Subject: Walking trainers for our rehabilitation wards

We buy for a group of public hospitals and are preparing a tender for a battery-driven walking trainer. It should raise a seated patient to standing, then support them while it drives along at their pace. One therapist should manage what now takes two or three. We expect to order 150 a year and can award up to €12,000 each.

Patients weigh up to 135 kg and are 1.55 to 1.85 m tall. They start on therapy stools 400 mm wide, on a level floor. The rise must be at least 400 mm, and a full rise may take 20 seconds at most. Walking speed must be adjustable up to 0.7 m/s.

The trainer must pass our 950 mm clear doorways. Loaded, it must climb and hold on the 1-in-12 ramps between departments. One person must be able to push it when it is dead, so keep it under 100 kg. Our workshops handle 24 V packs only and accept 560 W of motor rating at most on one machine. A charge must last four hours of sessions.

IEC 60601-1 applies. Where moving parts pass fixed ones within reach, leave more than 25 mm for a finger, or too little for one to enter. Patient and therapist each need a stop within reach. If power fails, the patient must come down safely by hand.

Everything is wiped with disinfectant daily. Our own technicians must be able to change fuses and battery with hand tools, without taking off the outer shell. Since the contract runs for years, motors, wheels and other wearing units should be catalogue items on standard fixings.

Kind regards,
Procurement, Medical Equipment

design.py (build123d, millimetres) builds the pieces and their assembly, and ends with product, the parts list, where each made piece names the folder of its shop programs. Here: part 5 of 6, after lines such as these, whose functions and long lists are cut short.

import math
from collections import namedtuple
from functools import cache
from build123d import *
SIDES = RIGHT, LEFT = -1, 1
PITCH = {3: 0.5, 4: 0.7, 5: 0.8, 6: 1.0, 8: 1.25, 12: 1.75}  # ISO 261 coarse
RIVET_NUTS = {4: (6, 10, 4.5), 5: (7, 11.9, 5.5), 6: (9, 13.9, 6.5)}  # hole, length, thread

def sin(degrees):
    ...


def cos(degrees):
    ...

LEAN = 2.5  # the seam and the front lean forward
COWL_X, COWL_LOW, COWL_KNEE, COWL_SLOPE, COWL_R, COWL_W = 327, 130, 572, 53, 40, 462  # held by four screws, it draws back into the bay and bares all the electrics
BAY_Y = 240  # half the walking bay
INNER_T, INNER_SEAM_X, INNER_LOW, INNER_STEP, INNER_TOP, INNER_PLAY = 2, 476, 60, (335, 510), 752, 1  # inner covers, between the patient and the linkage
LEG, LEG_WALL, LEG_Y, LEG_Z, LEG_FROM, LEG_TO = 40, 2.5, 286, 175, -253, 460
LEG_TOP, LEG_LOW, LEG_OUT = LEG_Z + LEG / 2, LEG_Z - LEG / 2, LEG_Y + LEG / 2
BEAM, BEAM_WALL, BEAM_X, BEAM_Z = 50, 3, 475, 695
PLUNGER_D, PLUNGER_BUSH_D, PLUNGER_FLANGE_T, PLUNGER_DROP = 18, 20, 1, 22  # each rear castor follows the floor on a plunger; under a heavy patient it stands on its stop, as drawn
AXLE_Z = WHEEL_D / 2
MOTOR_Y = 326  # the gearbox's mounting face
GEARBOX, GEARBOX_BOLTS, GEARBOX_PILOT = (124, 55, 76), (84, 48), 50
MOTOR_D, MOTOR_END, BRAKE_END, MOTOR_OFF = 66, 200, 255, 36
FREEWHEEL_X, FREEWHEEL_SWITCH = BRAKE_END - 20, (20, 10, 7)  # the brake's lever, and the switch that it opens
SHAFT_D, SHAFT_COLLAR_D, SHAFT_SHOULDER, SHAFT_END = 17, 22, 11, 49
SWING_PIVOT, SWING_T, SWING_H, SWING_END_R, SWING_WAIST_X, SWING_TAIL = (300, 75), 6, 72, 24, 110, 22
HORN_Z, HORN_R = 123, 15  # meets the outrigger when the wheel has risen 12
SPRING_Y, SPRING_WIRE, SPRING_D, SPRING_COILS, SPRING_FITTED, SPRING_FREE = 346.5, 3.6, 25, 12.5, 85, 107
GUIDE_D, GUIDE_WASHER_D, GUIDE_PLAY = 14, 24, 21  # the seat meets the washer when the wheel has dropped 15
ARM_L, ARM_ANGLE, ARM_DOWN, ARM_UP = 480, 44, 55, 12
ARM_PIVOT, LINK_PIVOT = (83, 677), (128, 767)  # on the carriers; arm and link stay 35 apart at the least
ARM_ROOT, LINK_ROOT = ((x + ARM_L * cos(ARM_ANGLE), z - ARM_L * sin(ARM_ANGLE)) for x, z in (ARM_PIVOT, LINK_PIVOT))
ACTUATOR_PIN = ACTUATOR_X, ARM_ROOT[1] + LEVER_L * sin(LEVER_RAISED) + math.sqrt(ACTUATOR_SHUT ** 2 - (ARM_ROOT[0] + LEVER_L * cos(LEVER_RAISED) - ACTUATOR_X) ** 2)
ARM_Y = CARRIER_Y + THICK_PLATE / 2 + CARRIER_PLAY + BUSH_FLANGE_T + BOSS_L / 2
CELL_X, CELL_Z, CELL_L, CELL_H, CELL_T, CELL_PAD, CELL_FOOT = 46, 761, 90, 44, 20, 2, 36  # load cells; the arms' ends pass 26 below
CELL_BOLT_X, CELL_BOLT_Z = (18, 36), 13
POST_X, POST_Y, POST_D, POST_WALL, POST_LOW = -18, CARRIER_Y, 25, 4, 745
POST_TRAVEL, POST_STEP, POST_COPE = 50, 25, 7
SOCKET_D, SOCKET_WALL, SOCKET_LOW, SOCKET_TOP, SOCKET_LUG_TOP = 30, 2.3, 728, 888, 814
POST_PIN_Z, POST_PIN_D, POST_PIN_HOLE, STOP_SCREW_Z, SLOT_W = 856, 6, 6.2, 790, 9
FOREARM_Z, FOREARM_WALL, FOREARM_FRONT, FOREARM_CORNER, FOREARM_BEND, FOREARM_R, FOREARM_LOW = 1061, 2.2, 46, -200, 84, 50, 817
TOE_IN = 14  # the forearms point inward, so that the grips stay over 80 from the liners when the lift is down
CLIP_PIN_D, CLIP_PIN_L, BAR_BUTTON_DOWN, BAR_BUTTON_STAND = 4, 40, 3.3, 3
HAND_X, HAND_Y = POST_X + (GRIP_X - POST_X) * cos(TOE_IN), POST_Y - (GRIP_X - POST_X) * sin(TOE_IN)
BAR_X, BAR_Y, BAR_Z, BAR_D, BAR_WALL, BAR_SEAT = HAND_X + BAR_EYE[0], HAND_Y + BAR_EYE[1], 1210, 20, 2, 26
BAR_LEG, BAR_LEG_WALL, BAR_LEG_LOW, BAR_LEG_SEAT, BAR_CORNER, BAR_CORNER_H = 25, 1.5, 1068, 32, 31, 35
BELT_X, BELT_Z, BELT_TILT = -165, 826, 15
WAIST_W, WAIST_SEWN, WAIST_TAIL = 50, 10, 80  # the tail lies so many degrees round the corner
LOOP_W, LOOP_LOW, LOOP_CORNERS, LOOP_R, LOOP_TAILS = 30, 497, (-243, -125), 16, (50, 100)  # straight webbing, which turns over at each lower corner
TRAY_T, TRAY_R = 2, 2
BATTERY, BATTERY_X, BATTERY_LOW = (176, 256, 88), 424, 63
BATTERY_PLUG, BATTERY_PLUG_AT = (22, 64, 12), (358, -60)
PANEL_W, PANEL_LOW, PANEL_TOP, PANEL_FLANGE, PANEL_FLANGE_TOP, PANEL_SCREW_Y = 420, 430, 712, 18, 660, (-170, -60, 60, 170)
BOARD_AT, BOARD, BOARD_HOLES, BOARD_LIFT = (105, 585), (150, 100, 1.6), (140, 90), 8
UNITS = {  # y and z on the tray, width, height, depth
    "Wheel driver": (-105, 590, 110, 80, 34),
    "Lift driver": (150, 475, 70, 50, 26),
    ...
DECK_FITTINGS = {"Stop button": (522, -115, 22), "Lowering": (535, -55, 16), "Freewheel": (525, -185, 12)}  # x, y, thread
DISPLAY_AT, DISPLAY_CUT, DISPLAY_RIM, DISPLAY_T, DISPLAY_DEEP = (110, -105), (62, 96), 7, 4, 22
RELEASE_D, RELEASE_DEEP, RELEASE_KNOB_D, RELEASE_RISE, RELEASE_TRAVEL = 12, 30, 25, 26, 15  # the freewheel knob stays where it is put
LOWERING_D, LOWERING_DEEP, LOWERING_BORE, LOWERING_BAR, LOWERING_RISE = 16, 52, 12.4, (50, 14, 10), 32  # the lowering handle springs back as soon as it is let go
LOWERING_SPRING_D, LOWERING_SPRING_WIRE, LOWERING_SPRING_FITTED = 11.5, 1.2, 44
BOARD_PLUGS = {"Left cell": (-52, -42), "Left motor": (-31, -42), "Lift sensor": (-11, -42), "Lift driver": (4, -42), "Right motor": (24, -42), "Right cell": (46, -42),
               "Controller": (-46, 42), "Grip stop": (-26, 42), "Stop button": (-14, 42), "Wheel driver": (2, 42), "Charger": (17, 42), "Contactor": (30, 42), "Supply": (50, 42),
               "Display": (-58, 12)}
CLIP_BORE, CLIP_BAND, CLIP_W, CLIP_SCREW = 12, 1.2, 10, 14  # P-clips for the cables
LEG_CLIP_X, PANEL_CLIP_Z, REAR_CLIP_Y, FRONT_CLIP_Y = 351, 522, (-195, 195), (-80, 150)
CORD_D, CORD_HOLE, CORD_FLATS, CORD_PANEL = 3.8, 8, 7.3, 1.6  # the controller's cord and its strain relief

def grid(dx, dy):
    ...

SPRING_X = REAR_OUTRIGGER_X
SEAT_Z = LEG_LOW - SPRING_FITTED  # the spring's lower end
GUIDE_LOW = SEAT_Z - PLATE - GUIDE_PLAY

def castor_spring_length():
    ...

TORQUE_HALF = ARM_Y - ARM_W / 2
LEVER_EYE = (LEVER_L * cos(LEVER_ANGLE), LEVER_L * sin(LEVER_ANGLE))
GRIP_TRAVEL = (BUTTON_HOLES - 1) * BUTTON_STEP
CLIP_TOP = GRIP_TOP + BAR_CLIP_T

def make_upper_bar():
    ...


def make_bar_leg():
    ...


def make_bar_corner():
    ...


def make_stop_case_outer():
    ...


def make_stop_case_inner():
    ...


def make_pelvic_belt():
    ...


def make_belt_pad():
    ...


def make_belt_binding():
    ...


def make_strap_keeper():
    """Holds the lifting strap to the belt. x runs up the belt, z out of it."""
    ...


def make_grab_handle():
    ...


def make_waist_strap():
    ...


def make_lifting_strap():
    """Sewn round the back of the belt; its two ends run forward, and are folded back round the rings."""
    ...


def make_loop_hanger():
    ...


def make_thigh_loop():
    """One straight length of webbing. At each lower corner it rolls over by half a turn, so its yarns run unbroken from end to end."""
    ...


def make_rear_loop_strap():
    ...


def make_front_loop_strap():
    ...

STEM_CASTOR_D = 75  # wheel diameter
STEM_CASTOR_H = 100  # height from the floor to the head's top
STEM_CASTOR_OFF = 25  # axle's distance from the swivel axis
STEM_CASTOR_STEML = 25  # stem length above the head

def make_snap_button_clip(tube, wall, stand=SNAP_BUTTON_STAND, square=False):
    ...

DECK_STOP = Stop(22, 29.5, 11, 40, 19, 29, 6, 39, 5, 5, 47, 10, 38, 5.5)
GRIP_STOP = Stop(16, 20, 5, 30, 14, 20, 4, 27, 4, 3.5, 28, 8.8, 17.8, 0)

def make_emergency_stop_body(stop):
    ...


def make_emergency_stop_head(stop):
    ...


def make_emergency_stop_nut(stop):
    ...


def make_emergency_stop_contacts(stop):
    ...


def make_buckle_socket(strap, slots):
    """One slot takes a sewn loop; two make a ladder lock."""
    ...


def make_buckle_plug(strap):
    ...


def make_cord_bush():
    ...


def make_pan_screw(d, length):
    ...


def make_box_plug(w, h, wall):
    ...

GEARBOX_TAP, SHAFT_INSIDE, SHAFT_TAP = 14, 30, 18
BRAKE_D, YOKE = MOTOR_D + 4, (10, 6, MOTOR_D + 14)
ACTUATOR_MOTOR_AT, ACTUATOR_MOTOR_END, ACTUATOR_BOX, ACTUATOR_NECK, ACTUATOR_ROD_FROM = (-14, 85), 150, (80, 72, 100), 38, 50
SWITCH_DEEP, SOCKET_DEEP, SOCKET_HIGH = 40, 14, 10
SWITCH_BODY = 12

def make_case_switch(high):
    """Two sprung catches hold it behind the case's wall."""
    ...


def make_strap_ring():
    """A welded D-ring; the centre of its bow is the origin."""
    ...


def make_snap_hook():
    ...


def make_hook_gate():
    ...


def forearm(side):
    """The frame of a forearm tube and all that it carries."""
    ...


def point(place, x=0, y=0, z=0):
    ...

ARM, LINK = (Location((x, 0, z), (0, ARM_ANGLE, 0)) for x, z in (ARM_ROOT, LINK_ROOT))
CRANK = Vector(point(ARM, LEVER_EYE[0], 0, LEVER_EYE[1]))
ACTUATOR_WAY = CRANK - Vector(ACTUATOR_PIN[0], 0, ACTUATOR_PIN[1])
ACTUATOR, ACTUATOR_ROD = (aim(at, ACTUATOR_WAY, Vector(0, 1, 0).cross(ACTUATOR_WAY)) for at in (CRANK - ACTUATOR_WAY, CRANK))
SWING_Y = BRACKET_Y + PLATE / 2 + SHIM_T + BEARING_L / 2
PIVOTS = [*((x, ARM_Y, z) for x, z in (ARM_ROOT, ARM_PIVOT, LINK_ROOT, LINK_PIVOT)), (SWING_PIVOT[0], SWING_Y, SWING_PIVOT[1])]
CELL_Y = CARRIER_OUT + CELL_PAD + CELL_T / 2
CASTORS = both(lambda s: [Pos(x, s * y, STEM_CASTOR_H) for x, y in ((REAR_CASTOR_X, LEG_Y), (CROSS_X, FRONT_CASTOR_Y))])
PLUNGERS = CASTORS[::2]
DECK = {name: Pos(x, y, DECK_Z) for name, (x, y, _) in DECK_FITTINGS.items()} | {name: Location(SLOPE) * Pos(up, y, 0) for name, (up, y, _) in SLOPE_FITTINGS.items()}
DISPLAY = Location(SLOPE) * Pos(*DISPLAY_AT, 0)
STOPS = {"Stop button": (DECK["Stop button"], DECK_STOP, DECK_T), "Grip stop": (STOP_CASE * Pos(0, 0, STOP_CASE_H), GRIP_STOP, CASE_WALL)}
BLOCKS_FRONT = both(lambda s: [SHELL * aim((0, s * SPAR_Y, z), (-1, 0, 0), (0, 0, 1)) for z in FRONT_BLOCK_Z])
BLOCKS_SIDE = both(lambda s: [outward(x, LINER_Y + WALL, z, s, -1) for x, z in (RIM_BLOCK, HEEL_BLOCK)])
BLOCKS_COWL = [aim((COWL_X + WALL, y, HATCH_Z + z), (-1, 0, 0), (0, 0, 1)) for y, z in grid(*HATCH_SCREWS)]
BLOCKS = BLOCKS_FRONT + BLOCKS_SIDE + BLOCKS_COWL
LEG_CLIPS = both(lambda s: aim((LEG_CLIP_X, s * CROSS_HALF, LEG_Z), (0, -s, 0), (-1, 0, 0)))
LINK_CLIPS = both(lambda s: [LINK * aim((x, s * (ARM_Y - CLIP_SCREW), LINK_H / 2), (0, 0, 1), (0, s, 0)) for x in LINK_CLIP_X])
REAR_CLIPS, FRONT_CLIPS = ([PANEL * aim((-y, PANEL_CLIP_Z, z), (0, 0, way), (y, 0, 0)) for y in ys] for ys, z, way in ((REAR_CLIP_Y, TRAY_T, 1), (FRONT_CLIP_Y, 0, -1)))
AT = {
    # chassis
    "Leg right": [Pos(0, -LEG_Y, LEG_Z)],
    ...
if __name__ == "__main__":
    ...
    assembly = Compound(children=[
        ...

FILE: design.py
        *[place * make_stop_case_outer() for place in AT["Stop case outer"]],  # Stop case outer
        *[place * make_stop_case_inner() for place in AT["Stop case inner"]],  # Stop case inner
        *[place * make_pan_screw(2.9, 19) for place in AT["Case screw"]],  # Case screw
        *[place * make_emergency_stop_body(GRIP_STOP) for place in AT["Grip stop body"]],  # Grip stop body
        *[place * make_emergency_stop_head(GRIP_STOP) for place in AT["Grip stop head"]],  # Grip stop head
        *[place * make_emergency_stop_contacts(GRIP_STOP) for place in AT["Grip stop contacts"]],  # Grip stop contacts
        *[place * make_emergency_stop_nut(GRIP_STOP) for place in AT["Grip stop nut"]],  # Grip stop nut
        *[place * make_cord_bush() for place in AT["Cord bush"]],  # Cord bush
        *[place * make_case_switch(2.5) for place in AT["Go button"]],  # Go button
        *[place * make_case_switch(7) for place in AT["Thumb switch"]],  # Thumb switch
        *[place * make_upper_bar() for place in AT["Upper bar"]],  # Upper bar
        *[place * make_bar_corner() for place in AT["Bar corner"]],  # Bar corner
        *[place * make_bar_leg() for place in AT["Bar leg"]],  # Bar leg
        *[place * make_snap_button_clip(BAR_LEG, BAR_LEG_WALL, BAR_BUTTON_STAND, square=True) for place in AT["Bar button"]],  # Bar button
        *[place * make_box_plug(BAR_LEG, BAR_LEG, BAR_LEG_WALL) for place in AT["Bar leg plug"]],  # Bar leg plug
        *[place * make_pelvic_belt() for place in AT["Pelvic belt"]],  # Pelvic belt
        *[place * make_buckle_socket(WAIST_W, 2) for place in AT["Belt socket"]],  # Belt socket
        *[place * make_buckle_plug(WAIST_W) for place in AT["Belt plug"]],  # Belt plug
        *[place * make_waist_strap() for place in AT["Waist strap"]],  # Waist strap
        *[place * make_lifting_strap() for place in AT["Lifting strap"]],  # Lifting strap
        *[place * make_loop_hanger() for place in AT["Loop hanger"]],  # Loop hanger
        *[place * make_buckle_socket(LOOP_W, 1) for place in AT["Buckle socket"]],  # Buckle socket
        *[place * make_buckle_plug(LOOP_W) for place in AT["Buckle plug"]],  # Buckle plug
        *[place * make_thigh_loop() for place in AT["Thigh loop"]],  # Thigh loop
        *[place * make_rear_loop_strap() for place in AT["Rear loop strap"]],  # Rear loop strap
        *[place * make_front_loop_strap() for place in AT["Front loop strap"]],  # Front loop strap
        *[place * make_grab_handle() for place in AT["Grab handle"]],  # Grab handle
        *[place * make_belt_pad() for place in AT["Belt pad"]],  # Belt pad
        *[place * make_belt_binding() for place in AT["Belt binding"]],  # Belt binding
        *[place * make_strap_keeper() for place in AT["Strap keeper"]],  # Strap keeper
        *[place * make_strap_ring() for place in AT["Strap ring"]],  # Strap ring
        *[place * make_snap_hook() for place in AT["Snap hook"]],  # Snap hook
        *[place * make_hook_gate() for place in AT["Hook gate"]],  # Hook gate
    ])

    WHITE_PAINT, WHITE_PLASTIC, SILVER_PAINT = "#f1f3ef paint", "#f4f6f5 plastic", "#cfd3d8 paint"
    RED_PAINT, RED_PLASTIC, WEBBING = "#e8281e paint", "#e8281e plastic", "#8f98a1 fabric"
    BUSH = "flanged composite bush 20 x 23 x 11.5, flange 30"
    CIRCLIP = "shaft circlip DIN 471 20 x 1.2, groove 19 x 1.3"
    SHIM = "shim rings DIN 988 20 x 28, three of 0.5"
    CLIP = "nylon P-clip 12 mm, 10 wide, M4, black"
    CASTOR = "medical swivel castor 75 x 25, polyurethane tread, ball bearings, stem M12 x 25, 120 kg"
    WHEEL = "solid non-marking drive wheel 200 x 45, four holes on 60, 150 kg"
    GEARMOTOR = "right-angle gear motor 24 V 200 W, 25:1, 120 rpm, 14 N m, with 30 N m spring brake, cable-worked freewheel lever with its switch, and 500-pulse encoder"
    ACTUATOR_NAME = "medical linear actuator 24 V 150 W, 8000 N, 9 mm/s, stroke 160, self-locking, push only, with braked emergency lowering by cable, end switches, safety nut and Hall sensor"
    STOP_BUTTON = "latching emergency stop, 22 mm hole, 40 mm mushroom head, twist release, 2 NC, 24 V 3 A"
    GRIP_BUTTON = "latching emergency stop, 16 mm hole, 30 mm mushroom head, twist release, 2 NC, 24 V 3 A"
    RELEASE = "pull knob for control cables, 12 mm barrel, 15 mm travel, with detent"
    LOWERING = "spring-return T-handle for control cables, 16 mm barrel, 15 mm travel, 20 to 35 N, no detent"
    LOOP_BUCKLE = "load-rated side-release buckle 30 mm for patient slings, glass-filled nylon, black, 2 kN"
    HOOK = "snap hook for patient lifts 70 x 7, sprung gate, stainless, 180 kg"
    PAYLOAD_KG = 135
    HAND = {RIGHT: "right", LEFT: "left"}
    X, Y, Z = Vector(1, 0, 0), Vector(0, 1, 0), Vector(0, 0, 1)
    REACH = {s: Vector(cos(TOE_IN), -s * sin(TOE_IN), 0) for s in SIDES}

    def made(folder, material, finish, **more):
        return dict(folder=folder, material=material, finish=finish, **more)

    def bought(name, material, finish, grams, **more):
        return dict(bought=name, material=material, finish=finish, grams=grams, **more)

    def thread(male, d, start, end, pitch=None):
        return {"male": male, "d": d, "pitch": pitch or PITCH[d], "from": start, "to": end}

    def rivet_nut(d, grams):
        _, length, threaded = RIVET_NUTS[d]
        return bought(f"blind rivet nut M{d}, small countersunk head, sheet 0.5-3, steel", "zinc steel", "zinc steel", grams, threads=[thread(False, d, (0, 0, threaded - length), (0, 0, -length))])

    def every(*names):
        return [f"{name}-{k + 1}" for name in names for k in range(len(AT[name]))]

    def of(side, name, *which):
        """The copies of a piece on one side, or some of them."""
        if f"{name} {HAND[side]}" in AT:
            return every(f"{name} {HAND[side]}")
        copies = every(name)
        half = copies[:len(copies) // 2] if side == RIGHT else copies[len(copies) // 2:]
        return [half[k] for k in which] if which else half

    def one(side, name, k=0):
        return of(side, name, k)[0]

    def all_of(side, *names):
        return [copy for name in names for copy in of(side, name)]

    def blocks(name, places):
        """The bonded blocks at these places, or their inserts."""
        return [copy for copy, place in zip(every(name), BLOCKS) if any(place is p for p in places)]

    SIDE_BLOCKS = {RIGHT: BLOCKS_SIDE[:2], LEFT: BLOCKS_SIDE[2:]}
    SKIRT_INSERTS = dict(zip(SIDES, every("Block insert")[len(BLOCKS):]))
    CASES = {RIGHT: ("Controller outer-1", "Controller inner-1"), LEFT: ("Stop case outer-1", "Stop case inner-1")}

    def bearing(side, *which):
        """The bosses of these pivots, with their bushes."""
        return of(side, "Pivot boss", *which) + of(side, "Pivot bush", *(2 * k + i for k in which for i in (0, 1)))

    # ------------------------------------------------------------ bodies
    bodies = {
        "frame": every("Cross tube"),
        "arms": every("Torque tube", "Lift lever", "Lift arm") + ["Actuator pin-2", "Actuator circlip-2", "Keeper screw-2"],
        "actuator": every("Actuator housing"),
        "actuator rod": every("Actuator rod"),
        "upper bar": every("Upper bar", "Bar corner", "Bar leg", "Bar button", "Bar leg plug"),
        "stop button": every("Stop button head"),
        "grip stop": every("Grip stop head"),
        "lowering handle": every("Lowering handle"),
        "freewheel knob": every("Release knob"),
    }
    for s, hand in HAND.items():
        bodies["arms"] += bearing(s, 0, 1) + of(s, "Arm plug")
        bodies[f"{hand} carrier"] = all_of(s, "Carrier plate", "Carrier pin", "Carrier circlip", "Load cell", "Cell screw", "Lug screw", "Post socket", "Socket lug",
                                           "Catch shim", "Catch plate", "Catch screw", "Catch pin")
        bodies[f"{hand} link"] = all_of(s, "Levelling link", "Link nut", "Link clip", "Link clip screw", "Tube plug") + bearing(s, 2, 3)
        bodies[f"{hand} swing"] = all_of(s, "Motor plate", "Spring seat", "Gearmotor case", "Freewheel switch", "Motor screw") + bearing(s, 4)
        bodies[f"{hand} plunger"] = all_of(s, "Castor plunger", "Plunger circlip") + of(s, "Castor head", 0)
        bodies[f"{hand} wheel"] = all_of(s, "Gearmotor shaft", "Shaft key", "Wheel hub", "Hub washer", "Hub screw", "Wheel centre", "Wheel tyre", "Wheel screw")
        for k, end in enumerate(("rear", "front")):
            bodies[f"{hand} {end} fork"], bodies[f"{hand} {end} castor"] = of(s, "Castor fork", k), of(s, "Castor wheel", k)
        bodies[f"{hand} post"] = all_of(s, "Post", "Post plug", "Stop screw", "Forearm tube", "Forearm plug", "Forearm screw", "Tube collar", "Pad plate", "Pad board", "Pad foam", "Pad cover", "Pad screw",
                                        "Clamp block", "Clamp screw", "Eye bolt", "Eye nut", "Bolster post", "Bolster post plug", "Bolster saddle", "Saddle screw", "Bolster screw", "Bolster plate",
                                        "Bolster foam", "Bolster cover", "Snap hook", "Hook gate", "Strap ring")
        bodies[f"{hand} post pin"] = of(s, "Post pin")
        bodies[f"{hand} grip"] = [*all_of(s, "Grip tube", "Snap button", "Hand grip", "Bar clip", "Clip pin", "Case screw", "Cord bush"), *CASES[s]]
    bodies["right post"] += every("Pelvic belt", "Belt pad", "Belt binding", "Waist strap", "Belt socket", "Belt plug", "Lifting strap", "Strap keeper", "Grab handle", "Loop hanger", "Buckle socket", "Buckle plug",
                                  "Thigh loop", "Rear loop strap", "Front loop strap")
    bodies["right grip"] += every("Go button", "Thumb switch")
    bodies["left grip"] += every("Grip stop body", "Grip stop contacts", "Grip stop nut")

    # ------------------------------------------------------------ joins
    # The chassis and the lift are MIG welded, the posts TIG welded; welds under panels are dressed flush. ABS is solvent cemented, metal bonded with epoxy, foam and cloth with contact glue.
    # Threadlocker also sets the screws of motors, wheels, spring guides, pins, load cells, clamps and stops, and the castors' stems; only the hub screws list it
    joins = []

    def join(how, first, *others):
        joins.extend([first, other, how] for some in others for other in some)

    join("weld", "Cross tube-1", every("Leg right", "Leg left"))
    join("weld", "Head beam-1", every("Tower cheek", "Head lug", "Deck post", "Crossbar bracket"))
    join("weld", "Torque tube-1", every("Lift arm", "Lift lever"))
    join("weld", "Crossbar-1", every("Crossbar collar"))
    join("weld", "Rail-1", every("Rail standoff"))
    join("press", "Rail-1", every("Rail plug"))
    for pin, circlip in zip(every("Pivot pin", "Carrier pin", "Actuator pin", "Castor plunger"), every("Circlip", "Carrier circlip", "Actuator circlip", "Plunger circlip")):
        join("snap", pin, [circlip])
    join("crimp", "Cross tube-1", every("Battery tray nut"))  # rivet nuts, set with a puller
    join("crimp", "Head beam-1", every("Beam nut"))
    join("press", "Electronics tray-1", every("Tray nut", "Board standoff"))  # clinched
    join("press", "Battery tray-1", every("Cowl nut"))
    join("press", "Deck-1", every("Lip nut"))
    join("glue", "Battery-1", every("Battery pad"))
    join("glue", "Cowl-1", blocks("Shell block", BLOCKS_COWL))
    join("snap", "Cowl-1", every("Display"))
    join("press", "Charging socket-1", every("Socket cap"))
    join("glue", "Lap strip-1", every("Front shell", "Front rim"))
    join("glue", "Front shell-1", every("Trim strip"), blocks("Shell block", BLOCKS_FRONT))
    join("snap", "Front rim-1", every("Rim plug"))
    for block, insert in zip(every("Shell block", "Skirt block"), every("Block insert")):
        join("press", block, [insert])  # knurled, and melted in
    join("snap", "Controller outer-1", every("Go button"))
    join("snap", "Thumb switch-1", CASES[RIGHT])
    join("glue", "Upper bar-1", every("Bar corner", "Bar leg"))
    join("glue", "Pelvic belt-1", every("Belt pad"))
    join("sew", "Pelvic belt-1", every("Belt binding", "Waist strap", "Lifting strap", "Strap keeper", "Grab handle", "Loop hanger"))  # the seams are sealed
    join("tie", "Lifting strap-1", every("Strap ring"))  # wound round their bars, and stitched to itself
    join("tie", "Waist strap-1", every("Belt socket"))  # wound round the bars of their ladder locks
    join("tie", "Waist strap-2", every("Belt plug"))
    for s in SIDES:
        join("weld", one(s, "Leg"), all_of(s, "Outrigger", "Spring outrigger", "Tower cheek", "Castor sleeve"))
        join("weld", "Cross tube-1", of(s, "Castor boss"))
        join("press", one(s, "Castor sleeve"), of(s, "Plunger bush"))
        join("weld", one(s, "Spring outrigger"), of(s, "Spring guide"))
        join("weld", one(s, "Raker"), of(s, "Spring outrigger"), of(s, "Top bar"), of(s, "Crush sleeve", 0))
        join("weld", one(s, "Top bar"), of(s, "Crush sleeve", 1))
        join("weld", one(s, "Side post"), of(s, "Outrigger"), of(s, "Top bar"))
        join("weld", one(s, "Shell bracket"), of(s, "Outrigger"), of(s, "Pin boss", 2))
        join("weld", one(s, "Tower cheek"), of(s, "Pin boss", 0, 1))
        join("weld", one(s, "Motor plate"), of(s, "Spring seat"), of(s, "Pivot boss", 4))
        join("weld", one(s, "Carrier plate"), of(s, "Carrier pin"))
        join("crimp", one(s, "Leg"), all_of(s, "Toe nut", "Leg cover nut", "Clip nut"))
        join("crimp", one(s, "Levelling link"), of(s, "Link nut"))
        for k, tube in enumerate(("Raker", "Side post")):
            join("crimp", one(s, tube), of(s, "Liner nut", k))
        for k, (tube, plug) in enumerate((("Lift arm", "Arm plug"), ("Levelling link", "Tube plug"))):
            join("weld", one(s, tube), of(s, "Pivot boss", 2 * k, 2 * k + 1))
            join("press", one(s, tube), of(s, plug))
        for k in range(len(PIVOTS)):
            join("press", one(s, "Pivot boss", k), of(s, "Pivot bush", 2 * k, 2 * k + 1))
        join("glue", one(s, "Gearmotor shaft"), of(s, "Hub screw"))  # threadlocker
        join("glue", one(s, "Side shell"), all_of(s, "Wheel ring", "Skirt block"), blocks("Shell block", SIDE_BLOCKS[s]))
        join("glue", one(s, "Inner cover"), of(s, "Cover rim"))
        join("press", one(s, "Leg cover"), of(s, "Skirt nut"))
        for cheek in ("Toe cheek inner", "Toe cheek outer"):
            join("glue", one(s, cheek), all_of(s, "Toe band", "Toe shelf"))
        join("snap", one(s, "Liner"), of(s, "Liner plug"))
        join("weld", one(s, "Post socket"), of(s, "Socket lug"))
        join("weld", one(s, "Forearm tube"), all_of(s, "Post", "Pad plate"))
        join("press", one(s, "Forearm tube"), of(s, "Forearm plug"))
        join("glue", one(s, "Forearm tube"), of(s, "Tube collar"))
        join("press", one(s, "Bolster post"), of(s, "Bolster post plug"))
        join("glue", one(s, "Pad board"), all_of(s, "Pad foam", "Pad cover"))
        join("glue", one(s, "Bolster foam"), all_of(s, "Bolster plate", "Bolster cover"))
        join("sew", one(s, "Bolster cover"), of(s, "Bolster cover", 1))
        join("glue", one(s, "Grip tube"), of(s, "Hand grip"))
        join("snap", one(s, "Grip tube"), of(s, "Snap button"))
        join("press", one(s, "Clip pin"), all_of(s, "Grip tube", "Bar clip"))
        join("clamp", one(s, "Grip tube"), CASES[s])
        join("snap", CASES[s][1], of(s, "Cord bush"))
        join("glue", one(s, "Bar corner"), of(s, "Bar leg"))
        join("press", one(s, "Bar leg"), of(s, "Bar leg plug"))
        join("snap", one(s, "Bar leg"), of(s, "Bar button"))
        join("sew", one(s, "Loop hanger"), of(s, "Grab handle"))
        join("sew", one(s, "Loop hanger"), of(s, "Buckle socket"))  # each hangs in a sewn loop of webbing
        for k, strap in enumerate(("Rear loop strap", "Front loop strap")):
            join("sew", one(s, strap), of(s, "Thigh loop"))
            join("tie", one(s, strap), of(s, "Buckle plug", k))
        join("linked", one(s, "Snap hook"), all_of(s, "Eye bolt", "Strap ring"))

    # ------------------------------------------------------------ joints
    def joint(name, kind, on, moves, at, axis, **more):
        return dict(name=name, type=kind, on=on, moves=moves, at=list(at), axis=list(axis), **more)

    def pivot(at, y=0):
        return [at[0], y, at[1]]

    def stroke(lift):
        """The actuator's travel at this angle of the lift."""
        return (Vector(point(ARM * Rot(0, lift, 0), LEVER_EYE[0], 0, LEVER_EYE[1])) - Vector(pivot(ACTUATOR_PIN))).length - ACTUATOR_WAY.length

    def swing(x, z, rise):
        """The angle about a motor plate's pivot that raises this point so far."""
        r = math.dist((x, z), SWING_PIVOT)
        return math.degrees(math.asin((z + rise - SWING_PIVOT[1]) / r) - math.asin((z - SWING_PIVOT[1]) / r))

    BUMP, DROOP = swing(SPRING_X, HORN_Z, LEG_LOW - HORN_Z - HORN_R), -swing(SPRING_X - GUIDE_WASHER_D / 2, GUIDE_LOW, GUIDE_PLAY)
    BAR_OUT, PIN_OUT = CLIP_TOP - BAR_LEG_LOW + 20, SOCKET_D + 12
    joints = [
        joint("lift", "hinge", "frame", "arms", pivot(ARM_ROOT), Y, range=[-ARM_DOWN, ARM_UP]),
        joint("actuator swing", "hinge", "frame", "actuator", pivot(ACTUATOR_PIN), Y),
        joint("stroke", "slide", "actuator", "actuator rod", CRANK, ACTUATOR_WAY.normalized(), range=[stroke(-ARM_DOWN), stroke(ARM_UP)]),
        joint("lowering handle", "slide", "frame", "lowering handle", point(DECK["Lowering"]), Z, range=[0, RELEASE_TRAVEL]),
        joint("freewheel knob", "slide", "frame", "freewheel knob", point(DECK["Freewheel"]), Z, range=[0, RELEASE_TRAVEL], holds_by=every("Release barrel", "Release knob")),
    ]
    loops = [{"between": ["actuator rod", "arms"], "at": list(CRANK), "axis": list(Y)}]
    springs = [{"copy": "Lowering spring-1", "from": ["lowering handle", point(DECK["Lowering"], z=-LOWERING_SPRING_FITTED)], "to": ["frame", point(DECK["Lowering"])]}]
    stops, bends, castor_wheels = [], [], []

    for s, hand in HAND.items():
        joints += [
            joint(f"{hand} level", "hinge", "arms", f"{hand} carrier", pivot(ARM_PIVOT, s * ARM_Y), Y),
            joint(f"{hand} link", "hinge", "frame", f"{hand} link", pivot(LINK_ROOT, s * ARM_Y), Y),
            joint(f"{hand} swing", "hinge", "frame", f"{hand} swing", pivot(SWING_PIVOT, s * SWING_Y), Y, range=[DROOP, BUMP]),  # the wheel drops where the floor falls away
            joint(f"{hand} plunger", "slide", "frame", f"{hand} plunger", point(PLUNGERS[s > 0]), Z, range=[-PLUNGER_DROP, 0]),  # and so does the rear castor
            joint(f"{hand} wheel", "hinge", f"{hand} swing", f"{hand} wheel", (0, s * MOTOR_Y, AXLE_Z), Y),
            joint(f"{hand} post pin", "slide", f"{hand} carrier", f"{hand} post pin", (POST_X, s * POST_Y, POST_PIN_Z), Y * s, range=[0, PIN_OUT], comes_out=True, after={"lift": ARM_UP}),
            joint(f"{hand} post", "slide", f"{hand} carrier", f"{hand} post", (POST_X, s * POST_Y, SOCKET_TOP), Z, range=[-POST_TRAVEL, POST_TRAVEL],
                  after={"upper bar": BAR_OUT, f"{hand} post pin": PIN_OUT}, holds_by=[one(s, "Post pin"), one(s, "Post")]),
            joint(f"{hand} grip", "slide", f"{hand} post", f"{hand} grip", point(forearm(s), FOREARM_FRONT, 0, FOREARM_Z), REACH[s], range=[-GRIP_TRAVEL, 0],
                  after={"upper bar": BAR_OUT}, holds_by=[one(s, "Snap button"), one(s, "Forearm tube")]),
        ]
        for place, end, on in zip(CASTORS[s + 1:], ("rear", "front"), (f"{hand} plunger", "frame")):
            joints += [joint(f"{hand} {end} swivel", "hinge", on, f"{hand} {end} fork", point(place), Z),
                       joint(f"{hand} {end} castor", "hinge", f"{hand} {end} fork", f"{hand} {end} castor", point(place, STEM_CASTOR_OFF, 0, STEM_CASTOR_D / 2 - STEM_CASTOR_H), Y)]
            castor_wheels.append([f"{hand} {end} castor", *bodies[f"{hand} {end} castor"]])
        loops.append({"between": [f"{hand} link", f"{hand} carrier"], "at": pivot(LINK_PIVOT, s * ARM_Y), "axis": list(Y)})
        stops += [{"joint": f"{hand} post", "at": at, "between": [one(s, "Stop screw"), one(s, "Post socket")]} for at in (-POST_TRAVEL, POST_TRAVEL)]
        stops += [{"joint": f"{hand} swing", "at": DROOP, "between": [one(s, "Spring seat"), one(s, "Guide washer")]},
                  {"joint": f"{hand} swing", "at": BUMP, "between": [one(s, "Motor plate"), one(s, "Spring outrigger")]},
                  {"joint": f"{hand} plunger", "at": -PLUNGER_DROP, "between": [one(s, "Plunger circlip"), one(s, "Plunger bush", 1)]},
                  {"joint": f"{hand} plunger", "at": 0, "between": [one(s, "Castor head"), one(s, "Plunger bush")]}]
        springs += [{"copy": one(s, "Wheel spring"), "from": [f"{hand} swing", [SPRING_X, s * SPRING_Y, SEAT_Z]], "to": ["frame", [SPRING_X, s * SPRING_Y, LEG_LOW]]},
                    {"copy": one(s, "Castor spring"), "from": [f"{hand} plunger", point(PLUNGERS[s > 0])], "to": ["frame", point(PLUNGERS[s > 0], z=castor_spring_length())]}]
        bends += [[one(s, "Snap button"), one(s, "Forearm tube")], [one(s, "Bar button"), one(s, "Bar clip")]]
    joints.append(joint("upper bar", "slide", "right grip", "upper bar", (BAR_X, -BAR_Y, CLIP_TOP), Z, range=[0, BAR_OUT], comes_out=True, holds_by=["Bar button-1", "Bar clip-1"]))
    for (name, (place, stop, _)), on in zip(STOPS.items(), ("frame", "left grip")):  # a twist releases them
        joints.append(joint(name.lower(), "slide", on, name.lower(), point(place), -Z, range=[0, stop.travel], holds_by=every(f"{name} body", f"{name} head")))

    # ------------------------------------------------------------ order of assembly
    def put(copies, way=None, travel=40, **more):
        copies = [copies] if isinstance(copies, str) else copies
        return {"put": copies, **({} if way is None else {"from": list(way), "travel": travel}), **more}

    def axis_of(copy):
        name, k = copy.rsplit("-", 1)
        place = AT[name][int(k) - 1]
        return Vector(point(place, z=1)) - place.position

    def axial(*copies, travel=40, way=1):
        """Each copy goes in along its own z."""
        steps = {}
        for copy in (c for some in copies for c in some):
            steps.setdefault((copy.rsplit("-", 1)[0], *(round(v, 4) for v in axis_of(copy) * way)), []).append(copy)
        return [put(same, key[1:], travel) for key, same in steps.items()]

    def group(name, steps, way=None, travel=40, **more):
        return [{"group": name, "steps": steps}, put(f"@{name}", way, travel, **more)]

    def each_side(steps):
        return [step for s in SIDES for step in steps(s)]

    def pinned(s, k):
        """Shims take up the gap at the seat; the pin brings the rest with it."""
        pin = one(s, "Pivot pin", k)
        return [put(of(s, "Seat shim", k), -X, 35), *group(f"{HAND[s]} pin {k + 1}", [put(pin), *axial(of(s, "Head shim", k), travel=55)], -axis_of(pin), 55),
                *axial(of(s, "Circlip", k), of(s, "Pin set screw", k), travel=8)]

    def block(place, way):
        (copy,), insert = blocks("Shell block", [place]), blocks("Block insert", [place])
        return group(copy.lower(), [put(copy), *axial(insert, travel=12)], way, 20)

    def castor(s, k):
        return [put([one(s, f"Castor {part}", k) for part in ("head", "fork", "wheel")], -Z, 40)]

    def grip(s, outer, last=()):
        """A grip with its case; outer: what goes into the case's outer half."""
        return group(f"{HAND[s]} grip", [
            put(of(s, "Grip tube")), put(of(s, "Snap button"), -REACH[s], 60), put(of(s, "Hand grip"), Z, 120), put(of(s, "Bar clip"), Z, 30), *axial(of(s, "Clip pin"), travel=45),
            *group(f"{HAND[s]} outer half", [put(CASES[s][0]), *outer], Y * s, 20),
            *group(f"{HAND[s]} inner half", [put(CASES[s][1]), *axial(of(s, "Cord bush"), travel=15)], Y * -s, 20), *axial(of(s, "Case screw"), last, travel=22)], REACH[s], 110)

    ARM_ALONG, UP_SEAM, BELT_ALONG = Vector(cos(ARM_ANGLE), 0, -sin(ARM_ANGLE)), Vector(sin(LEAN), 0, cos(LEAN)), Vector(cos(BELT_TILT), 0, sin(BELT_TILT))
    order = [
        # the chassis is welded in a jig, and coated
        put("Cross tube-1"),
        *each_side(lambda s: [put(of(s, "Leg"), Y * s), put(all_of(s, "Outrigger", "Spring outrigger"), Y * s), put(all_of(s, "Castor boss", "Castor sleeve", "Spring guide"), -Z, 50), put(of(s, "Shell bracket"), -Z),
                              put(all_of(s, "Raker", "Side post"), Z), put(of(s, "Top bar"), Z), put(of(s, "Tower cheek"), Y * s, 10)]),
        put("Head beam-1", Z, 80), put(every("Head lug", "Deck post"), X, 50), put(every("Crossbar bracket"), Z, 80),
        *axial(every("Pin boss"), travel=10), *axial(every("Crush sleeve"), travel=50),
        *axial(every("Liner nut", "Toe nut", "Leg cover nut", "Clip nut", "Battery tray nut", "Beam nut"), travel=16),
        # castors and drive wheels
        *axial(every("Plunger bush"), travel=15), put(every("Wheel spring", "Castor spring"), -Z, 115),
        *each_side(lambda s: [
            *group(f"{HAND[s]} plunger", [put(of(s, "Castor plunger")), *castor(s, 0)], -Z, 125), *axial(of(s, "Plunger circlip"), travel=6), *castor(s, 1),
            *group(f"{HAND[s]} swing", [put(of(s, "Motor plate")), put(of(s, "Spring seat"), Y * s, 10), *axial(bearing(s, 4), travel=20)], -Z, 100),
            *pinned(s, 2), *axial(all_of(s, "Guide washer", "Guide screw"), travel=20),
            put(all_of(s, "Gearmotor case", "Freewheel switch", "Gearmotor shaft"), Y * -s, 60), *axial(of(s, "Motor screw"), travel=25), put(of(s, "Shaft key"), X, 10),
            *axial(all_of(s, "Wheel hub", "Hub washer", "Hub screw"), travel=50), put(all_of(s, "Wheel centre", "Wheel tyre"), Y * s, 60), *axial(of(s, "Wheel screw"), travel=25)]),
        # lift
        *group("arms", [put("Torque tube-1"), *each_side(lambda s: [
            put(of(s, "Lift lever"), Y * s, TORQUE_HALF), put(of(s, "Lift arm"), Y * s), *axial(bearing(s, 0, 1), of(s, "Arm plug"), travel=25)])], -X, 500),
        *each_side(lambda s: [
            *pinned(s, 0),
            *group(f"{HAND[s]} link", [put(of(s, "Levelling link")), *axial(bearing(s, 2, 3), of(s, "Tube plug"), of(s, "Link nut"), travel=25)], -ARM_ALONG, 400), *pinned(s, 1),
            *group(f"{HAND[s]} carrier", [
                put(of(s, "Carrier plate")), *axial(of(s, "Carrier pin"), travel=45, way=-1), put(of(s, "Load cell"), Y * s, 10), *axial(of(s, "Cell screw"), travel=33),
                *group(f"{HAND[s]} socket", [put(of(s, "Post socket")), put(of(s, "Socket lug"), X, 10)], Y * -s, 20), *axial(all_of(s, "Lug screw", "Catch shim"), travel=33),
                put(of(s, "Catch plate"), Y * s, 25), *axial(all_of(s, "Catch screw", "Catch pin"), travel=25)], Y * -s, 45),
            *axial(of(s, "Carrier circlip"), travel=6)]),
        put(every("Actuator housing", "Actuator rod"), X, 120), *axial(every("Actuator pin"), travel=55, way=-1), *axial(every("Keeper screw", "Actuator circlip"), travel=10),
        # electrics
        *group("battery", [put("Battery tray-1"), *axial(every("Cowl nut"), travel=5), put("Battery-1", path=[[2, 0, 0], [0, 0, 120]]), put("Battery pad-1", Z, 10)],
               path=[[0, 0, TRAY_T + 2 - BATTERY_LOW], [-800, 0, 0]]),  # it drops to the floor and slides out through the bay
        *axial(every("Battery tray screw"), travel=20),
        *group("electronics", [put("Electronics tray-1"), *axial(every("Tray nut"), travel=5), *axial(every("Board standoff"), travel=15, way=-1),
                               *axial(every(*UNITS, "Unit screw", "Control board", "Board screw"), travel=20)], -X, 250),
        *axial(every("Tray screw", "Cable clip", "Link clip", "Leg clip screw", "Tray clip screw", "Link clip screw"), travel=18),
        put(every("Nose cover"), X, 100), *axial(every("Nose cover screw"), travel=12),
        *group("crossbar", [put("Crossbar-1"), *axial(every("Crossbar collar"), travel=10)], Z, 60), *axial(every("Crossbar screw"), travel=20),
        # shell
        *group("front", [put("Front shell-1"), put("Lap strip-1", UP_SEAM, 20), put("Front rim-1", UP_SEAM, 20), put("Trim strip-1", X, 330), put(blocks("Shell block", BLOCKS_FRONT), -X, 50),
                         *axial(blocks("Block insert", BLOCKS_FRONT), every("Rim plug"), travel=12)], X, 400),
        *each_side(lambda s: [
            put(of(s, "Front screw"), path=[list(UP_SEAM.cross(Y) * 40), list(Y * s * 100)]),
            *group(f"{HAND[s]} side", [put(of(s, "Side shell")), put(of(s, "Wheel ring"), Y * s, 10), put(blocks("Shell block", SIDE_BLOCKS[s]) + of(s, "Skirt block"), Y * -s, 50),
                                       *axial(blocks("Block insert", SIDE_BLOCKS[s]), [SKIRT_INSERTS[s]], travel=12)], Y * s, 100),
            put(of(s, "Bracket screw"), path=[list(Y * s * -150), list(X * -700)]),
            *group(f"{HAND[s]} liner", [put(of(s, "Liner")), *axial(of(s, "Liner plug"), travel=12)], (Z - X).normalized(), 800), *axial(all_of(s, "Liner screw", "Liner frame screw"), travel=17)]),
        *group("rail", [put("Rail-1"), *axial(every("Rail standoff", "Rail plug"), travel=15)], X, 750),
        *(put(of(s, "Rail screw"), path=[list(Y * s * -150), list(X * -700)]) for s in SIDES),
        *each_side(lambda s: [*group(f"{HAND[s]} leg cover", [put(of(s, "Leg cover")), *axial(of(s, "Skirt nut"), travel=5)], Y * -s, 80),
                              put(of(s, "Leg cover screw"), path=[list(Z * 20), list(Y * s * -150), list(X * -700)]),
                              *group(f"{HAND[s]} toe", [put(of(s, "Toe cheek inner")), put(of(s, "Toe band"), Y * s, 10), put(of(s, "Toe shelf"), Y * s, 10), put(of(s, "Toe cheek outer"), Y * s, 10)], Z, 200),
                              put(of(s, "Toe screw"), Z, 125), *group(f"{HAND[s]} cover", [put(of(s, "Inner cover")), put(of(s, "Cover rim"), Y * -s, 10)], -X, 760),
                              *axial(of(s, "Inner cover screw"), travel=12)]),
        # deck and cowl go in last, and so come out of the finished trainer
        *group("deck", [put("Deck-1"), *axial(every("Lip nut"), travel=5), put(every("Stop button body", "Stop button head"), Z, 20), put(every("Release barrel", "Release knob"), Z),
                        put(every("Lowering barrel", "Lowering handle", "Lowering spring"), Z, 60), *axial(every("Stop button nut", "Release nut", "Lowering nut", "Stop button contacts"), travel=55, way=-1)], Z, 300),
        *axial(every("Deck screw"), travel=15),
        *group("cowl", [put("Cowl-1"), *(step for p in BLOCKS_COWL for step in block(p, X)), *axial(every("Main switch", "Charging socket", "Socket cap", "Display"), travel=45),
                        *axial(every("Main switch nut", "Socket nut"), travel=45, way=-1)], -X, 800),
        *axial(every("Cowl screw", "Service panel", "Panel screw"), travel=15),
        # supports
        *each_side(lambda s: [
            *group(f"{HAND[s]} post", [
                put(of(s, "Forearm tube")), put(of(s, "Post"), -Z), put(of(s, "Pad plate"), Z), *axial(all_of(s, "Forearm plug", "Forearm screw"), travel=15), put(of(s, "Tube collar"), REACH[s], 25),
                put(of(s, "Clamp block"), -Z, 230), *axial(of(s, "Clamp screw", 0), travel=45), put(of(s, "Eye bolt"), -Z, 40), put(of(s, "Eye nut"), Z, 20),
                put(of(s, "Post plug"), -Z, 60)], Z, 160),
            *axial(all_of(s, "Stop screw", "Post pin")),
            *group(f"{HAND[s]} pad", [put(of(s, "Pad board")), put(of(s, "Pad foam"), Z), put(of(s, "Pad cover"), Z, 70)], Z, 20),
            *(put(of(s, "Pad screw", k, k + 2), path=[[0, 0, -20], [0, 100 * way, 0]]) for k, way in enumerate(SIDES)),
            *group(f"{HAND[s]} bolster", [
                put(of(s, "Bolster plate")), put(of(s, "Bolster foam"), Z), put(of(s, "Bolster cover", 0), Y, 40), put(of(s, "Bolster cover", 1), -Y, 40), put(of(s, "Bolster saddle"), -Z),
                *axial(of(s, "Bolster screw"), travel=45), put(of(s, "Bolster post"), -Z), *axial(of(s, "Saddle screw"), travel=15)], Z, 60),
            *axial(of(s, "Clamp screw", 1), travel=45), put(of(s, "Bolster post plug"), -Z, 10)]),
        *grip(RIGHT, axial(every("Go button"), travel=15), every("Thumb switch")),
        *grip(LEFT, group("grip stop", [put(every("Grip stop body", "Grip stop head")), *axial(every("Grip stop nut", "Grip stop contacts"), travel=15, way=-1)], -Y, 25)),
        *group("upper bar", [put("Upper bar-1"), *each_side(lambda s: group(f"{HAND[s]} bar leg", [
            put(of(s, "Bar leg")), put(of(s, "Bar corner"), Z), put(of(s, "Bar button"), -Z, 120), put(of(s, "Bar leg plug"), -Z, 12)], Y * s, 30))], Z, BAR_OUT),
        # belt
        *group("belt", [
            put("Pelvic belt-1"), put("Belt pad-1", Z, 120), put("Belt binding-1", -Z, 20), put("Belt binding-2", Z, 20),
            *group("waist", [put(every("Belt socket", "Belt plug")), put(every("Waist strap"), in_place="threaded")], BELT_ALONG, 150),
            *group("lifting strap", [put(every("Strap ring")), put("Lifting strap-1", in_place="threaded")], -BELT_ALONG, 300), *axial(every("Strap keeper"), travel=10),
            *each_side(lambda s: [put(of(s, "Loop hanger"), path=[[0, 0, -40], list(Y * s * 40)]), put(of(s, "Grab handle"), Y * s, 30),
                                  *group(f"{HAND[s]} loop", [put(all_of(s, "Buckle socket", "Buckle plug")), put(all_of(s, "Rear loop strap", "Front loop strap"), in_place="threaded"),
                                                             put(of(s, "Thigh loop"), Y * -s, 10)], Y * s, 15)])], -X, 450),
        put(every("Snap hook", "Hook gate"), in_place="opened"),
    ]

    # Rail 24 V, 40 A: battery (20 Ah, with its protection board), 40 A fuse, main switch, contactor; 6 mm2.
    # Charging: capped socket (29 V, 7 A; 1.5 mm2), 10 A branch fuse, the 40 A fuse, battery. The charger's plug earths a third pin, which holds the contactor open.
    # Rail 24 V after the contactor: wheel driver (2 x 15 A, peak 2 x 20 A; 6 mm2), and lift driver (7 A; 1.5 mm2) behind a 10 A branch fuse.
    # Rail 24 V, 1.5 A: control board, from the contactor's input through a 3 A branch fuse.
    # Stop buttons, on the deck and on the left grip: their closed contacts lie in series between that rail and the contactor's coil (0.2 A) and both brakes (0.4 A each).
    # Either cuts both drivers and closes the spring brakes whatever the processor does; the board reads them, and switches coil and brakes on their low side.
    # Freewheel switches, one on each brake, lie in the same chain: while a brake is held off by hand the contactor stays open, and neither wheels nor lift will run.
    # Rail 5 V, 0.5 A: the board's converter, for its processor, both encoders, both load cells, the lift's Hall sensor, the controller and the display.
    # Wheel motors: wheel driver, 2 x 2.5 mm2 each. Brakes, encoders and freewheel switches: board, one eight-core lead a motor.
    # Lift actuator: lift driver, 2 x 1.5 mm2; its end switches lie in that circuit. Its Hall sensor: board, three cores.
    # Load cells (four cores), controller (seven) and grip stop (two): board, by leads that lie in clips on the links. No fan.
    # Display: board, four cores. It sets speed (0.1 to 0.8 m/s), weight relief and reverse, and shows the battery. Lift and wheels run only while a button is held.
    # A tilt sensor on the board blocks the lift while the frame leans by 2.5 degrees or more.
    # Without power: the red T-handle on the deck lowers the lift for as long as it is held, and the black knob frees both wheel brakes; both pull Bowden cables.
    # Plugs on the board: no two have the same series and pin count, so each lead fits its own socket only.
    # The leads of the cowl's switch, socket and display end in plugs, which a hand reaches through the hatch.
    TRAY_X = BEAM_X - BEAM / 2 - TRAY_T
    BOARD_X = TRAY_X - BOARD_LIFT - BOARD[2]
    LANE_X, RISER_X, UNDER_TRAY = TRAY_X - 55, BEAM_X + 8, PANEL_LOW - 28
    BATTERY_TOP = BATTERY_LOW + BATTERY[2] + BATTERY_PLUG[2]
    MOTOR_END_AT = Vector(point(ACTUATOR, ACTUATOR_MOTOR_AT[0], ACTUATOR_MOTOR_END, ACTUATOR_MOTOR_AT[1]))

    def via(at, way, body="frame"):
        return [(body, Vector(at), Vector(way).normalized())]

    def back(run):
        return [(body, at, -way) for body, at, way in run[::-1]]

    def cable(d, colour, *runs):
        return {"d": d, "finish": f"{colour} rubber", "through": [[body, list(at), list(way)] for run in runs for body, at, way in run]}

    def terminal(unit, across, edge=-1):
        """A lead that leaves a unit at its lower or upper edge."""
        y, z, _, h, deep = UNITS[unit]
        return via((TRAY_X - 0.4 * deep, y + across, z + edge * h / 2), Z * edge)

    def board(plug):
        u, v = BOARD_PLUGS[plug]
        return via((BOARD_X, BOARD_AT[0] - u, BOARD_AT[1] + v), -X)

    def board_down(plug, x=LANE_X):
        at = board(plug)[0][1]
        return board(plug) + via((x, at.Y, at.Z - 45), -Z)

    def battery(across):
        return via((BATTERY_PLUG_AT[0], BATTERY_PLUG_AT[1] + across, BATTERY_TOP), Z)

    def clipped(clip, way, x=0, y=0):
        """Through a P-clip, off the middle of its bore."""
        return via(Vector(point(clip, z=CLIP_BORE / 2 + CLIP_BAND)) + Vector(x, y, 0), way)

    def riser(k, y, way=X):
        """Under the tray's lower edge, and up its front through a clip."""
        return via((TRAY_X - 2, FRONT_CLIP_Y[k] + 7 * y, UNDER_TRAY), way) + clipped(FRONT_CLIPS[k], Z, 0, y)

    def behind(place, deep, x=0, y=0):
        """A lead that ends on the back of a fitting."""
        return via(point(place, x, y, -deep), Vector(point(place, z=1)) - place.position)

    def to_motor(s, off, in_clip):
        return (via((LANE_X - 10 + off, s * (BAY_Y - 15), 300), (-0.1, 0.1 * s, -1)) + clipped(LEG_CLIPS[s > 0], -Z, in_clip)
                + via((COWL_X - 25, s * (LEG_Y - 8), AXLE_Z - off), -X) + via((BRAKE_END, s * (MOTOR_Y - MOTOR_OFF), AXLE_Z - off), -X, f"{HAND[s]} swing"))

    def to_brake(s):
        """A Bowden cable, down to the lower end of the freewheel lever."""
        low, y = AXLE_Z - (BRAKE_D + YOKE[2]) / 4, s * (MOTOR_Y - MOTOR_OFF)
        return via((LANE_X + 5, s * (BAY_Y - 10), 290), (-0.1, 0.1 * s, -1)) + via((LEG_CLIP_X + 16, s * (BAY_Y + 10), LEG_LOW), (-0.2, 0, -1)) + via((COWL_X - 40, y, low), -X) + via((FREEWHEEL_X + YOKE[0] / 2, y, low), -X, f"{HAND[s]} swing")

    def from_switch(s):
        """Along the brake, and round its end into the socket of its lead."""
        swing, y, top = f"{HAND[s]} swing", MOTOR_Y - MOTOR_OFF, AXLE_Z + (BRAKE_D + FREEWHEEL_SWITCH[2]) / 2
        return (via((FREEWHEEL_X - FREEWHEEL_SWITCH[0], s * (y - FREEWHEEL_SWITCH[1] / 2), top), Y * -s, swing) + via((FREEWHEEL_X, s * (y - 16), top - 2), X, swing)
                + via((BRAKE_END + 10, s * (y - 12), top - 14), -Z, swing) + via((BRAKE_END, s * (y - 6), AXLE_Z + 12), -X, swing))

    def to_actuator(y, off):
        return via((RISER_X + 35, ACTUATOR_MOTOR_END + 45 + y, MOTOR_END_AT.Z - 20 + off), (1, 0, 0.5)) + via(MOTOR_END_AT + Z * off, -Y, "actuator")

    def along_link(s, off):
        """Through both clips of a link, under the inner cover, and up to a clip on the tray."""
        return ([at for clip in LINK_CLIPS[s + 1:s + 3] for at in via(point(clip, 0, 0, CLIP_BORE / 2 + CLIP_BAND + off), ARM_ALONG, f"{HAND[s]} link")]
                + via((TRAY_X - 26 + off, s * (BAY_Y - 4), INNER_STEP[1] - 40), (0, -s, -0.2)) + via((TRAY_X - 28 + off, s * (BAY_Y - 34), INNER_STEP[1] - 32), (0.1, -s, 0.7))
                + clipped(REAR_CLIPS[s > 0], Z, 0, off))

    def cord(s):
        """From a grip's case it hangs in a loop, which feeds the settings of post and grip."""
        start, grip, carrier = Vector(point(AT["Cord bush"][s > 0])), f"{HAND[s]} grip", f"{HAND[s]} carrier"
        return (via(start, Y * -s, grip) + via(start + Vector(0, -22 * s, -24), -Z, grip) + via((HAND_X - 4, s * (HAND_Y - 30), FOREARM_Z), (-0.2, 0.2 * s, -1), grip)
                + via((122, s * (BAY_Y + 12), 905), (-0.25, 0.1 * s, -1), carrier) + via((106, s * (BAY_Y + 14), 800), -Z, carrier) + via((150, s * (BAY_Y + 16), 752), X, carrier) + along_link(s, -2.5))

    CORD_FROM, TOP_LANE = Vector(point(AT["Cord bush"][0])), PANEL_FLANGE_TOP + 2
    cables = [
        cable(5, "red", battery(-24), via((LANE_X - 20, -150, 350), Z), back(terminal("Fuse holder", -20))),
        cable(5, "red", terminal("Fuse holder", 20, 1), via((TRAY_X - 30, -70, 526), Y), via((TRAY_X - 14, -12, 585), Z), behind(DECK["Main switch"], SWITCH_DEEP, 0, -5)),
        cable(5, "red", terminal("Contactor", 18, 1), via((TRAY_X - 14, 5, 585), Z), behind(DECK["Main switch"], SWITCH_DEEP, 0, 5)),
        cable(5, "red", terminal("Contactor", -18, 1), back(terminal("Wheel driver", 47))),
        cable(5, "black", battery(-12), via((LANE_X, -74, 440), Z), back(terminal("Wheel driver", 31))),
        cable(3, "red", terminal("Contactor", -10, 1), via((TRAY_X - 28, 25, 527), Y), back(terminal("Branch fuses", 14, 1))),
        cable(3, "red", terminal("Branch fuses", 14), via((TRAY_X - 10, 100, 432), Y), back(terminal("Lift driver", -25))),
        cable(3, "black", battery(24), via((LANE_X - 20, 80, 350), (0, 0.3, 1)), back(terminal("Lift driver", -10))),
        cable(3, "red", terminal("Branch fuses", -14), via((TRAY_X - 24, -35, 425), -Y), back(terminal("Fuse holder", 20))),
        cable(3, "red", terminal("Branch fuses", -14, 1), via((LANE_X + 5, -30, 530), -Y), via((TRAY_X - 34, -203, 600), Z), behind(DECK["Charging socket"], SOCKET_DEEP, 0, -4)),
        cable(3, "black", terminal("Wheel driver", 24), via((TRAY_X - 40, -125, 528), -Y), via((TRAY_X - 34, -192, 600), Z), behind(DECK["Charging socket"], SOCKET_DEEP, 0, 4)),
        cable(2, "grey", board("Charger"), via((TRAY_X - 22, 40, TOP_LANE), -Y), via((TRAY_X - 20, -170, TOP_LANE - 14), (0, -1, -0.3)), behind(DECK["Charging socket"], SOCKET_DEEP, 4)),
        cable(3, "grey", board("Display"), via((LANE_X + 8, 60, 570), -Y), via((LANE_X + 12, -50, 600), (0.1, -1, 0.3)), behind(DISPLAY, DISPLAY_DEEP, -15, 30)),
        cable(4, "grey", board_down("Stop button", LANE_X - 8), via((LANE_X - 8, -20, 430), (0, -1, -0.6)), riser(0, 0), via((RISER_X + 10, FRONT_CLIP_Y[0] - 15, BEAM_Z - 85), (0.6, -0.3, 1)),
              behind(DECK["Stop button"], DECK_STOP.deep, 5, 14)),
        cable(3, "grey", board_down("Contactor", LANE_X + 6), via((LANE_X + 6, 20, 450), -Z), back(terminal("Contactor", 0))),
        cable(3, "red", terminal("Contactor", 18), via((TRAY_X - 14, 28, 428), Y), back(terminal("Branch fuses", 0))),
        cable(2, "red", board_down("Supply", LANE_X + 14), back(terminal("Branch fuses", 0, 1))),
        cable(2, "black", board("Supply"), via((LANE_X + 5, 0, 600), -Y), via((LANE_X + 5, -66, 535), -Z), back(terminal("Wheel driver", 31))),
        cable(3, "grey", board("Wheel driver"), via((TRAY_X - 16, 20, 656), -Y), back(terminal("Wheel driver", 30, 1))),
        cable(3, "grey", board("Lift driver"), via((LANE_X + 22, 135, 525), (0, 1, -0.6)), back(terminal("Lift driver", 20, 1))),
        cable(5, "black", terminal("Lift driver", 32), riser(1, 2, (1, -1.5, 0)), to_actuator(0, -10)),
        cable(3, "grey", board_down("Lift sensor"), via((LANE_X, 135, 440), -Z), riser(1, -3), to_actuator(12, 10)),
        cable(CORD_D, "black", cord(RIGHT), via((TRAY_X - 8, -150, TOP_LANE + 6), Y), via((TRAY_X - 14, 90, TOP_LANE + 6), Y), via((TRAY_X - 34, 132, 645), (0, 1, -1)), back(board("Controller"))),
        cable(CORD_D, "black", cord(LEFT), via((LANE_X + 4, 170, 605), (-0.2, -0.7, 0.7)), back(board("Grip stop"))),
        *(cable(1.2, colour, via(CORD_FROM + X * s - Y * 7.2, -Y, "right grip"), [("right grip", *behind(AT[switch][0], SWITCH_BODY, 2 * s)[0][1:])])
          for switch in ("Go button", "Thumb switch") for s, colour in zip(SIDES, ("black", "red"))),
        *(cable(1.2, "red", via(point(AT["Cord bush"][1], s, 0, -7.2), Y, "left grip"), via(point(STOPS["Grip stop"][0], -GRIP_STOP.block_w / 2, s * (GRIP_STOP.block_l - 10) / 2, -GRIP_STOP.deep - 2), -X, "left grip"))
          for s in SIDES),
        # Bowden cables
        cable(5, "black", back(behind(DECK["Lowering"], LOWERING_DEEP)), via(point(ACTUATOR, 0, -ACTUATOR_BOX[1] - 8, ACTUATOR_NECK + 35), -Z), via(point(ACTUATOR, 0, -ACTUATOR_BOX[1] / 2, ACTUATOR_NECK + 75), Y, "actuator")),
        *(cable(5, "black", back(behind(DECK["Freewheel"], RELEASE_DEEP, 0, 2.5 * s)), via((RISER_X, DECK_FITTINGS["Freewheel"][1] + 8 * s, PANEL_CLIP_Z), (-0.2, 0, -1)),
                via((TRAY_X - 12, DECK_FITTINGS["Freewheel"][1] + 15 * s, UNDER_TRAY), (-1, 0, -0.2)), via((LANE_X - 30, 0, 365), Y) if s == LEFT else [], to_brake(s)) for s in SIDES),
    ]
    for s, hand in HAND.items():
        side = hand.capitalize()
        cables += [
            cable(7, "black", terminal("Wheel driver", 18 * s - 22), via((LANE_X + 8, 18 * s - 127, 490), -Z), via((LANE_X - 10, 30 * s - 127 + 60 * (s + 1), 385), (0, s, -0.8)), to_motor(s, 5, -2.5)),
            cable(5, "grey", board_down(f"{side} motor"), via((LANE_X - 22, 60 + 110 * s, 400), (0, s, -0.8)), to_motor(s, -5, 3.5)),
            cable(2, "grey", from_switch(s)),
            cable(3, "grey", via((CELL_X + CELL_BOLT_X[1], s * (CELL_Y + CELL_T / 3), CELL_Z + CELL_H / 2), Z, f"{hand} carrier"), via((LINK_PIVOT[0], s * CELL_Y, LINK_PIVOT[1] + 55), X, f"{hand} carrier"), along_link(s, 2.5),
                  via((LANE_X - 5, 10 + 165 * s, 575), (-0.3, -s, 0)), back(board(f"{side} cell"))),
        ]

    product = {
        "name": "Sit-to-stand and gait rehabilitation walking trainer",
        "yearly": 150,
        "pieces": {
            "Leg right": made("leg_right", "structural steel S355", WHITE_PAINT),
            "Leg left": made("leg_left", "structural steel S355", WHITE_PAINT),
            "Cross tube": made("cross_tube", "mild steel S235", WHITE_PAINT),
            "Outrigger": made("outrigger", "mild steel S235", WHITE_PAINT),
            "Spring outrigger": made("spring_outrigger", "mild steel S235", WHITE_PAINT),
            "Spring guide": made("spring_guide", "mild steel S235", WHITE_PAINT),
            "Raker": made("raker", "mild steel S235", WHITE_PAINT),
            "Top bar": made("top_bar", "mild steel S235", WHITE_PAINT),
            "Side post": made("side_post", "mild steel S235", WHITE_PAINT),
            "Crush sleeve": made("crush_sleeve", "mild steel S235", WHITE_PAINT),
            "Shell bracket": made("shell_bracket", "structural steel S355", WHITE_PAINT),
            "Tower cheek": made("tower_cheek", "structural steel S355", WHITE_PAINT),
            "Head beam": made("head_beam", "structural steel S355", WHITE_PAINT),
            "Head lug": made("head_lug", "structural steel S355", WHITE_PAINT),
            "Crossbar bracket": made("crossbar_bracket", "structural steel S355", WHITE_PAINT),
            "Deck post": made("deck_post", "mild steel S235", WHITE_PAINT),
            "Castor boss": made("castor_boss", "mild steel S235", WHITE_PAINT),
            "Castor sleeve": made("castor_sleeve", "structural steel S355", WHITE_PAINT),
            "Liner nut": rivet_nut(4, 1.1),
            "Toe nut": rivet_nut(5, 1.6),
            "Leg cover nut": rivet_nut(6, 3.4),
            "Clip nut": rivet_nut(4, 1.1),
            "Battery tray nut": rivet_nut(6, 3.4),
            "Beam nut": rivet_nut(5, 1.6),
            "Motor plate": made("motor_plate", "structural steel S355", WHITE_PAINT),
            "Spring seat": made("spring_seat", "structural steel S355", WHITE_PAINT),
            "Wheel spring": made("wheel_spring", "spring steel", "blackened steel"),
            "Guide washer": bought("large washer ISO7093 M8, 24 x 2", "mild steel", "zinc steel", 6),
            "Guide screw": {"bought": "ISO7380 M8x16"},
            "Plunger bush": bought("flanged composite bush 18 x 20 x 12, flange 26", "mild steel strip with sintered bronze and PTFE lining", "tin-plated steel", 7),
            "Castor spring": made("castor_spring", "spring steel", "blackened steel"),
            "Castor plunger": made("castor_plunger", "steel C45", "zinc steel"),
            "Plunger circlip": bought("shaft circlip DIN 471 18 x 1.2, groove 17 x 1.3", "spring steel", "blackened spring steel", 1.1),
            "Castor head": bought(CASTOR, "zinc steel", "zinc steel", 69, threads=[thread(True, 12, (0, 0, 0), (0, 0, STEM_CASTOR_STEML))]),
            "Castor fork": bought(CASTOR, "zinc steel", "zinc steel", 118),
            "Castor wheel": bought(CASTOR, "polyurethane", "grey", 101),
            "Gearmotor case": bought(GEARMOTOR, "aluminium and steel", "black paint", 3900, threads=[thread(False, 8, (x, 0, z), (x, -GEARBOX_TAP, z)) for x, z in grid(*GEARBOX_BOLTS)]),
            "Freewheel switch": bought(GEARMOTOR, "pa6", "red plastic", 4),
            "Gearmotor shaft": bought(GEARMOTOR, "steel", "steel", 300, threads=[thread(False, 6, (0, 0, SHAFT_END), (0, 0, SHAFT_END - SHAFT_TAP))]),
            "Shaft key": bought("parallel key DIN 6885 A 5 x 5 x 25", "steel C45", "steel", 4.7),
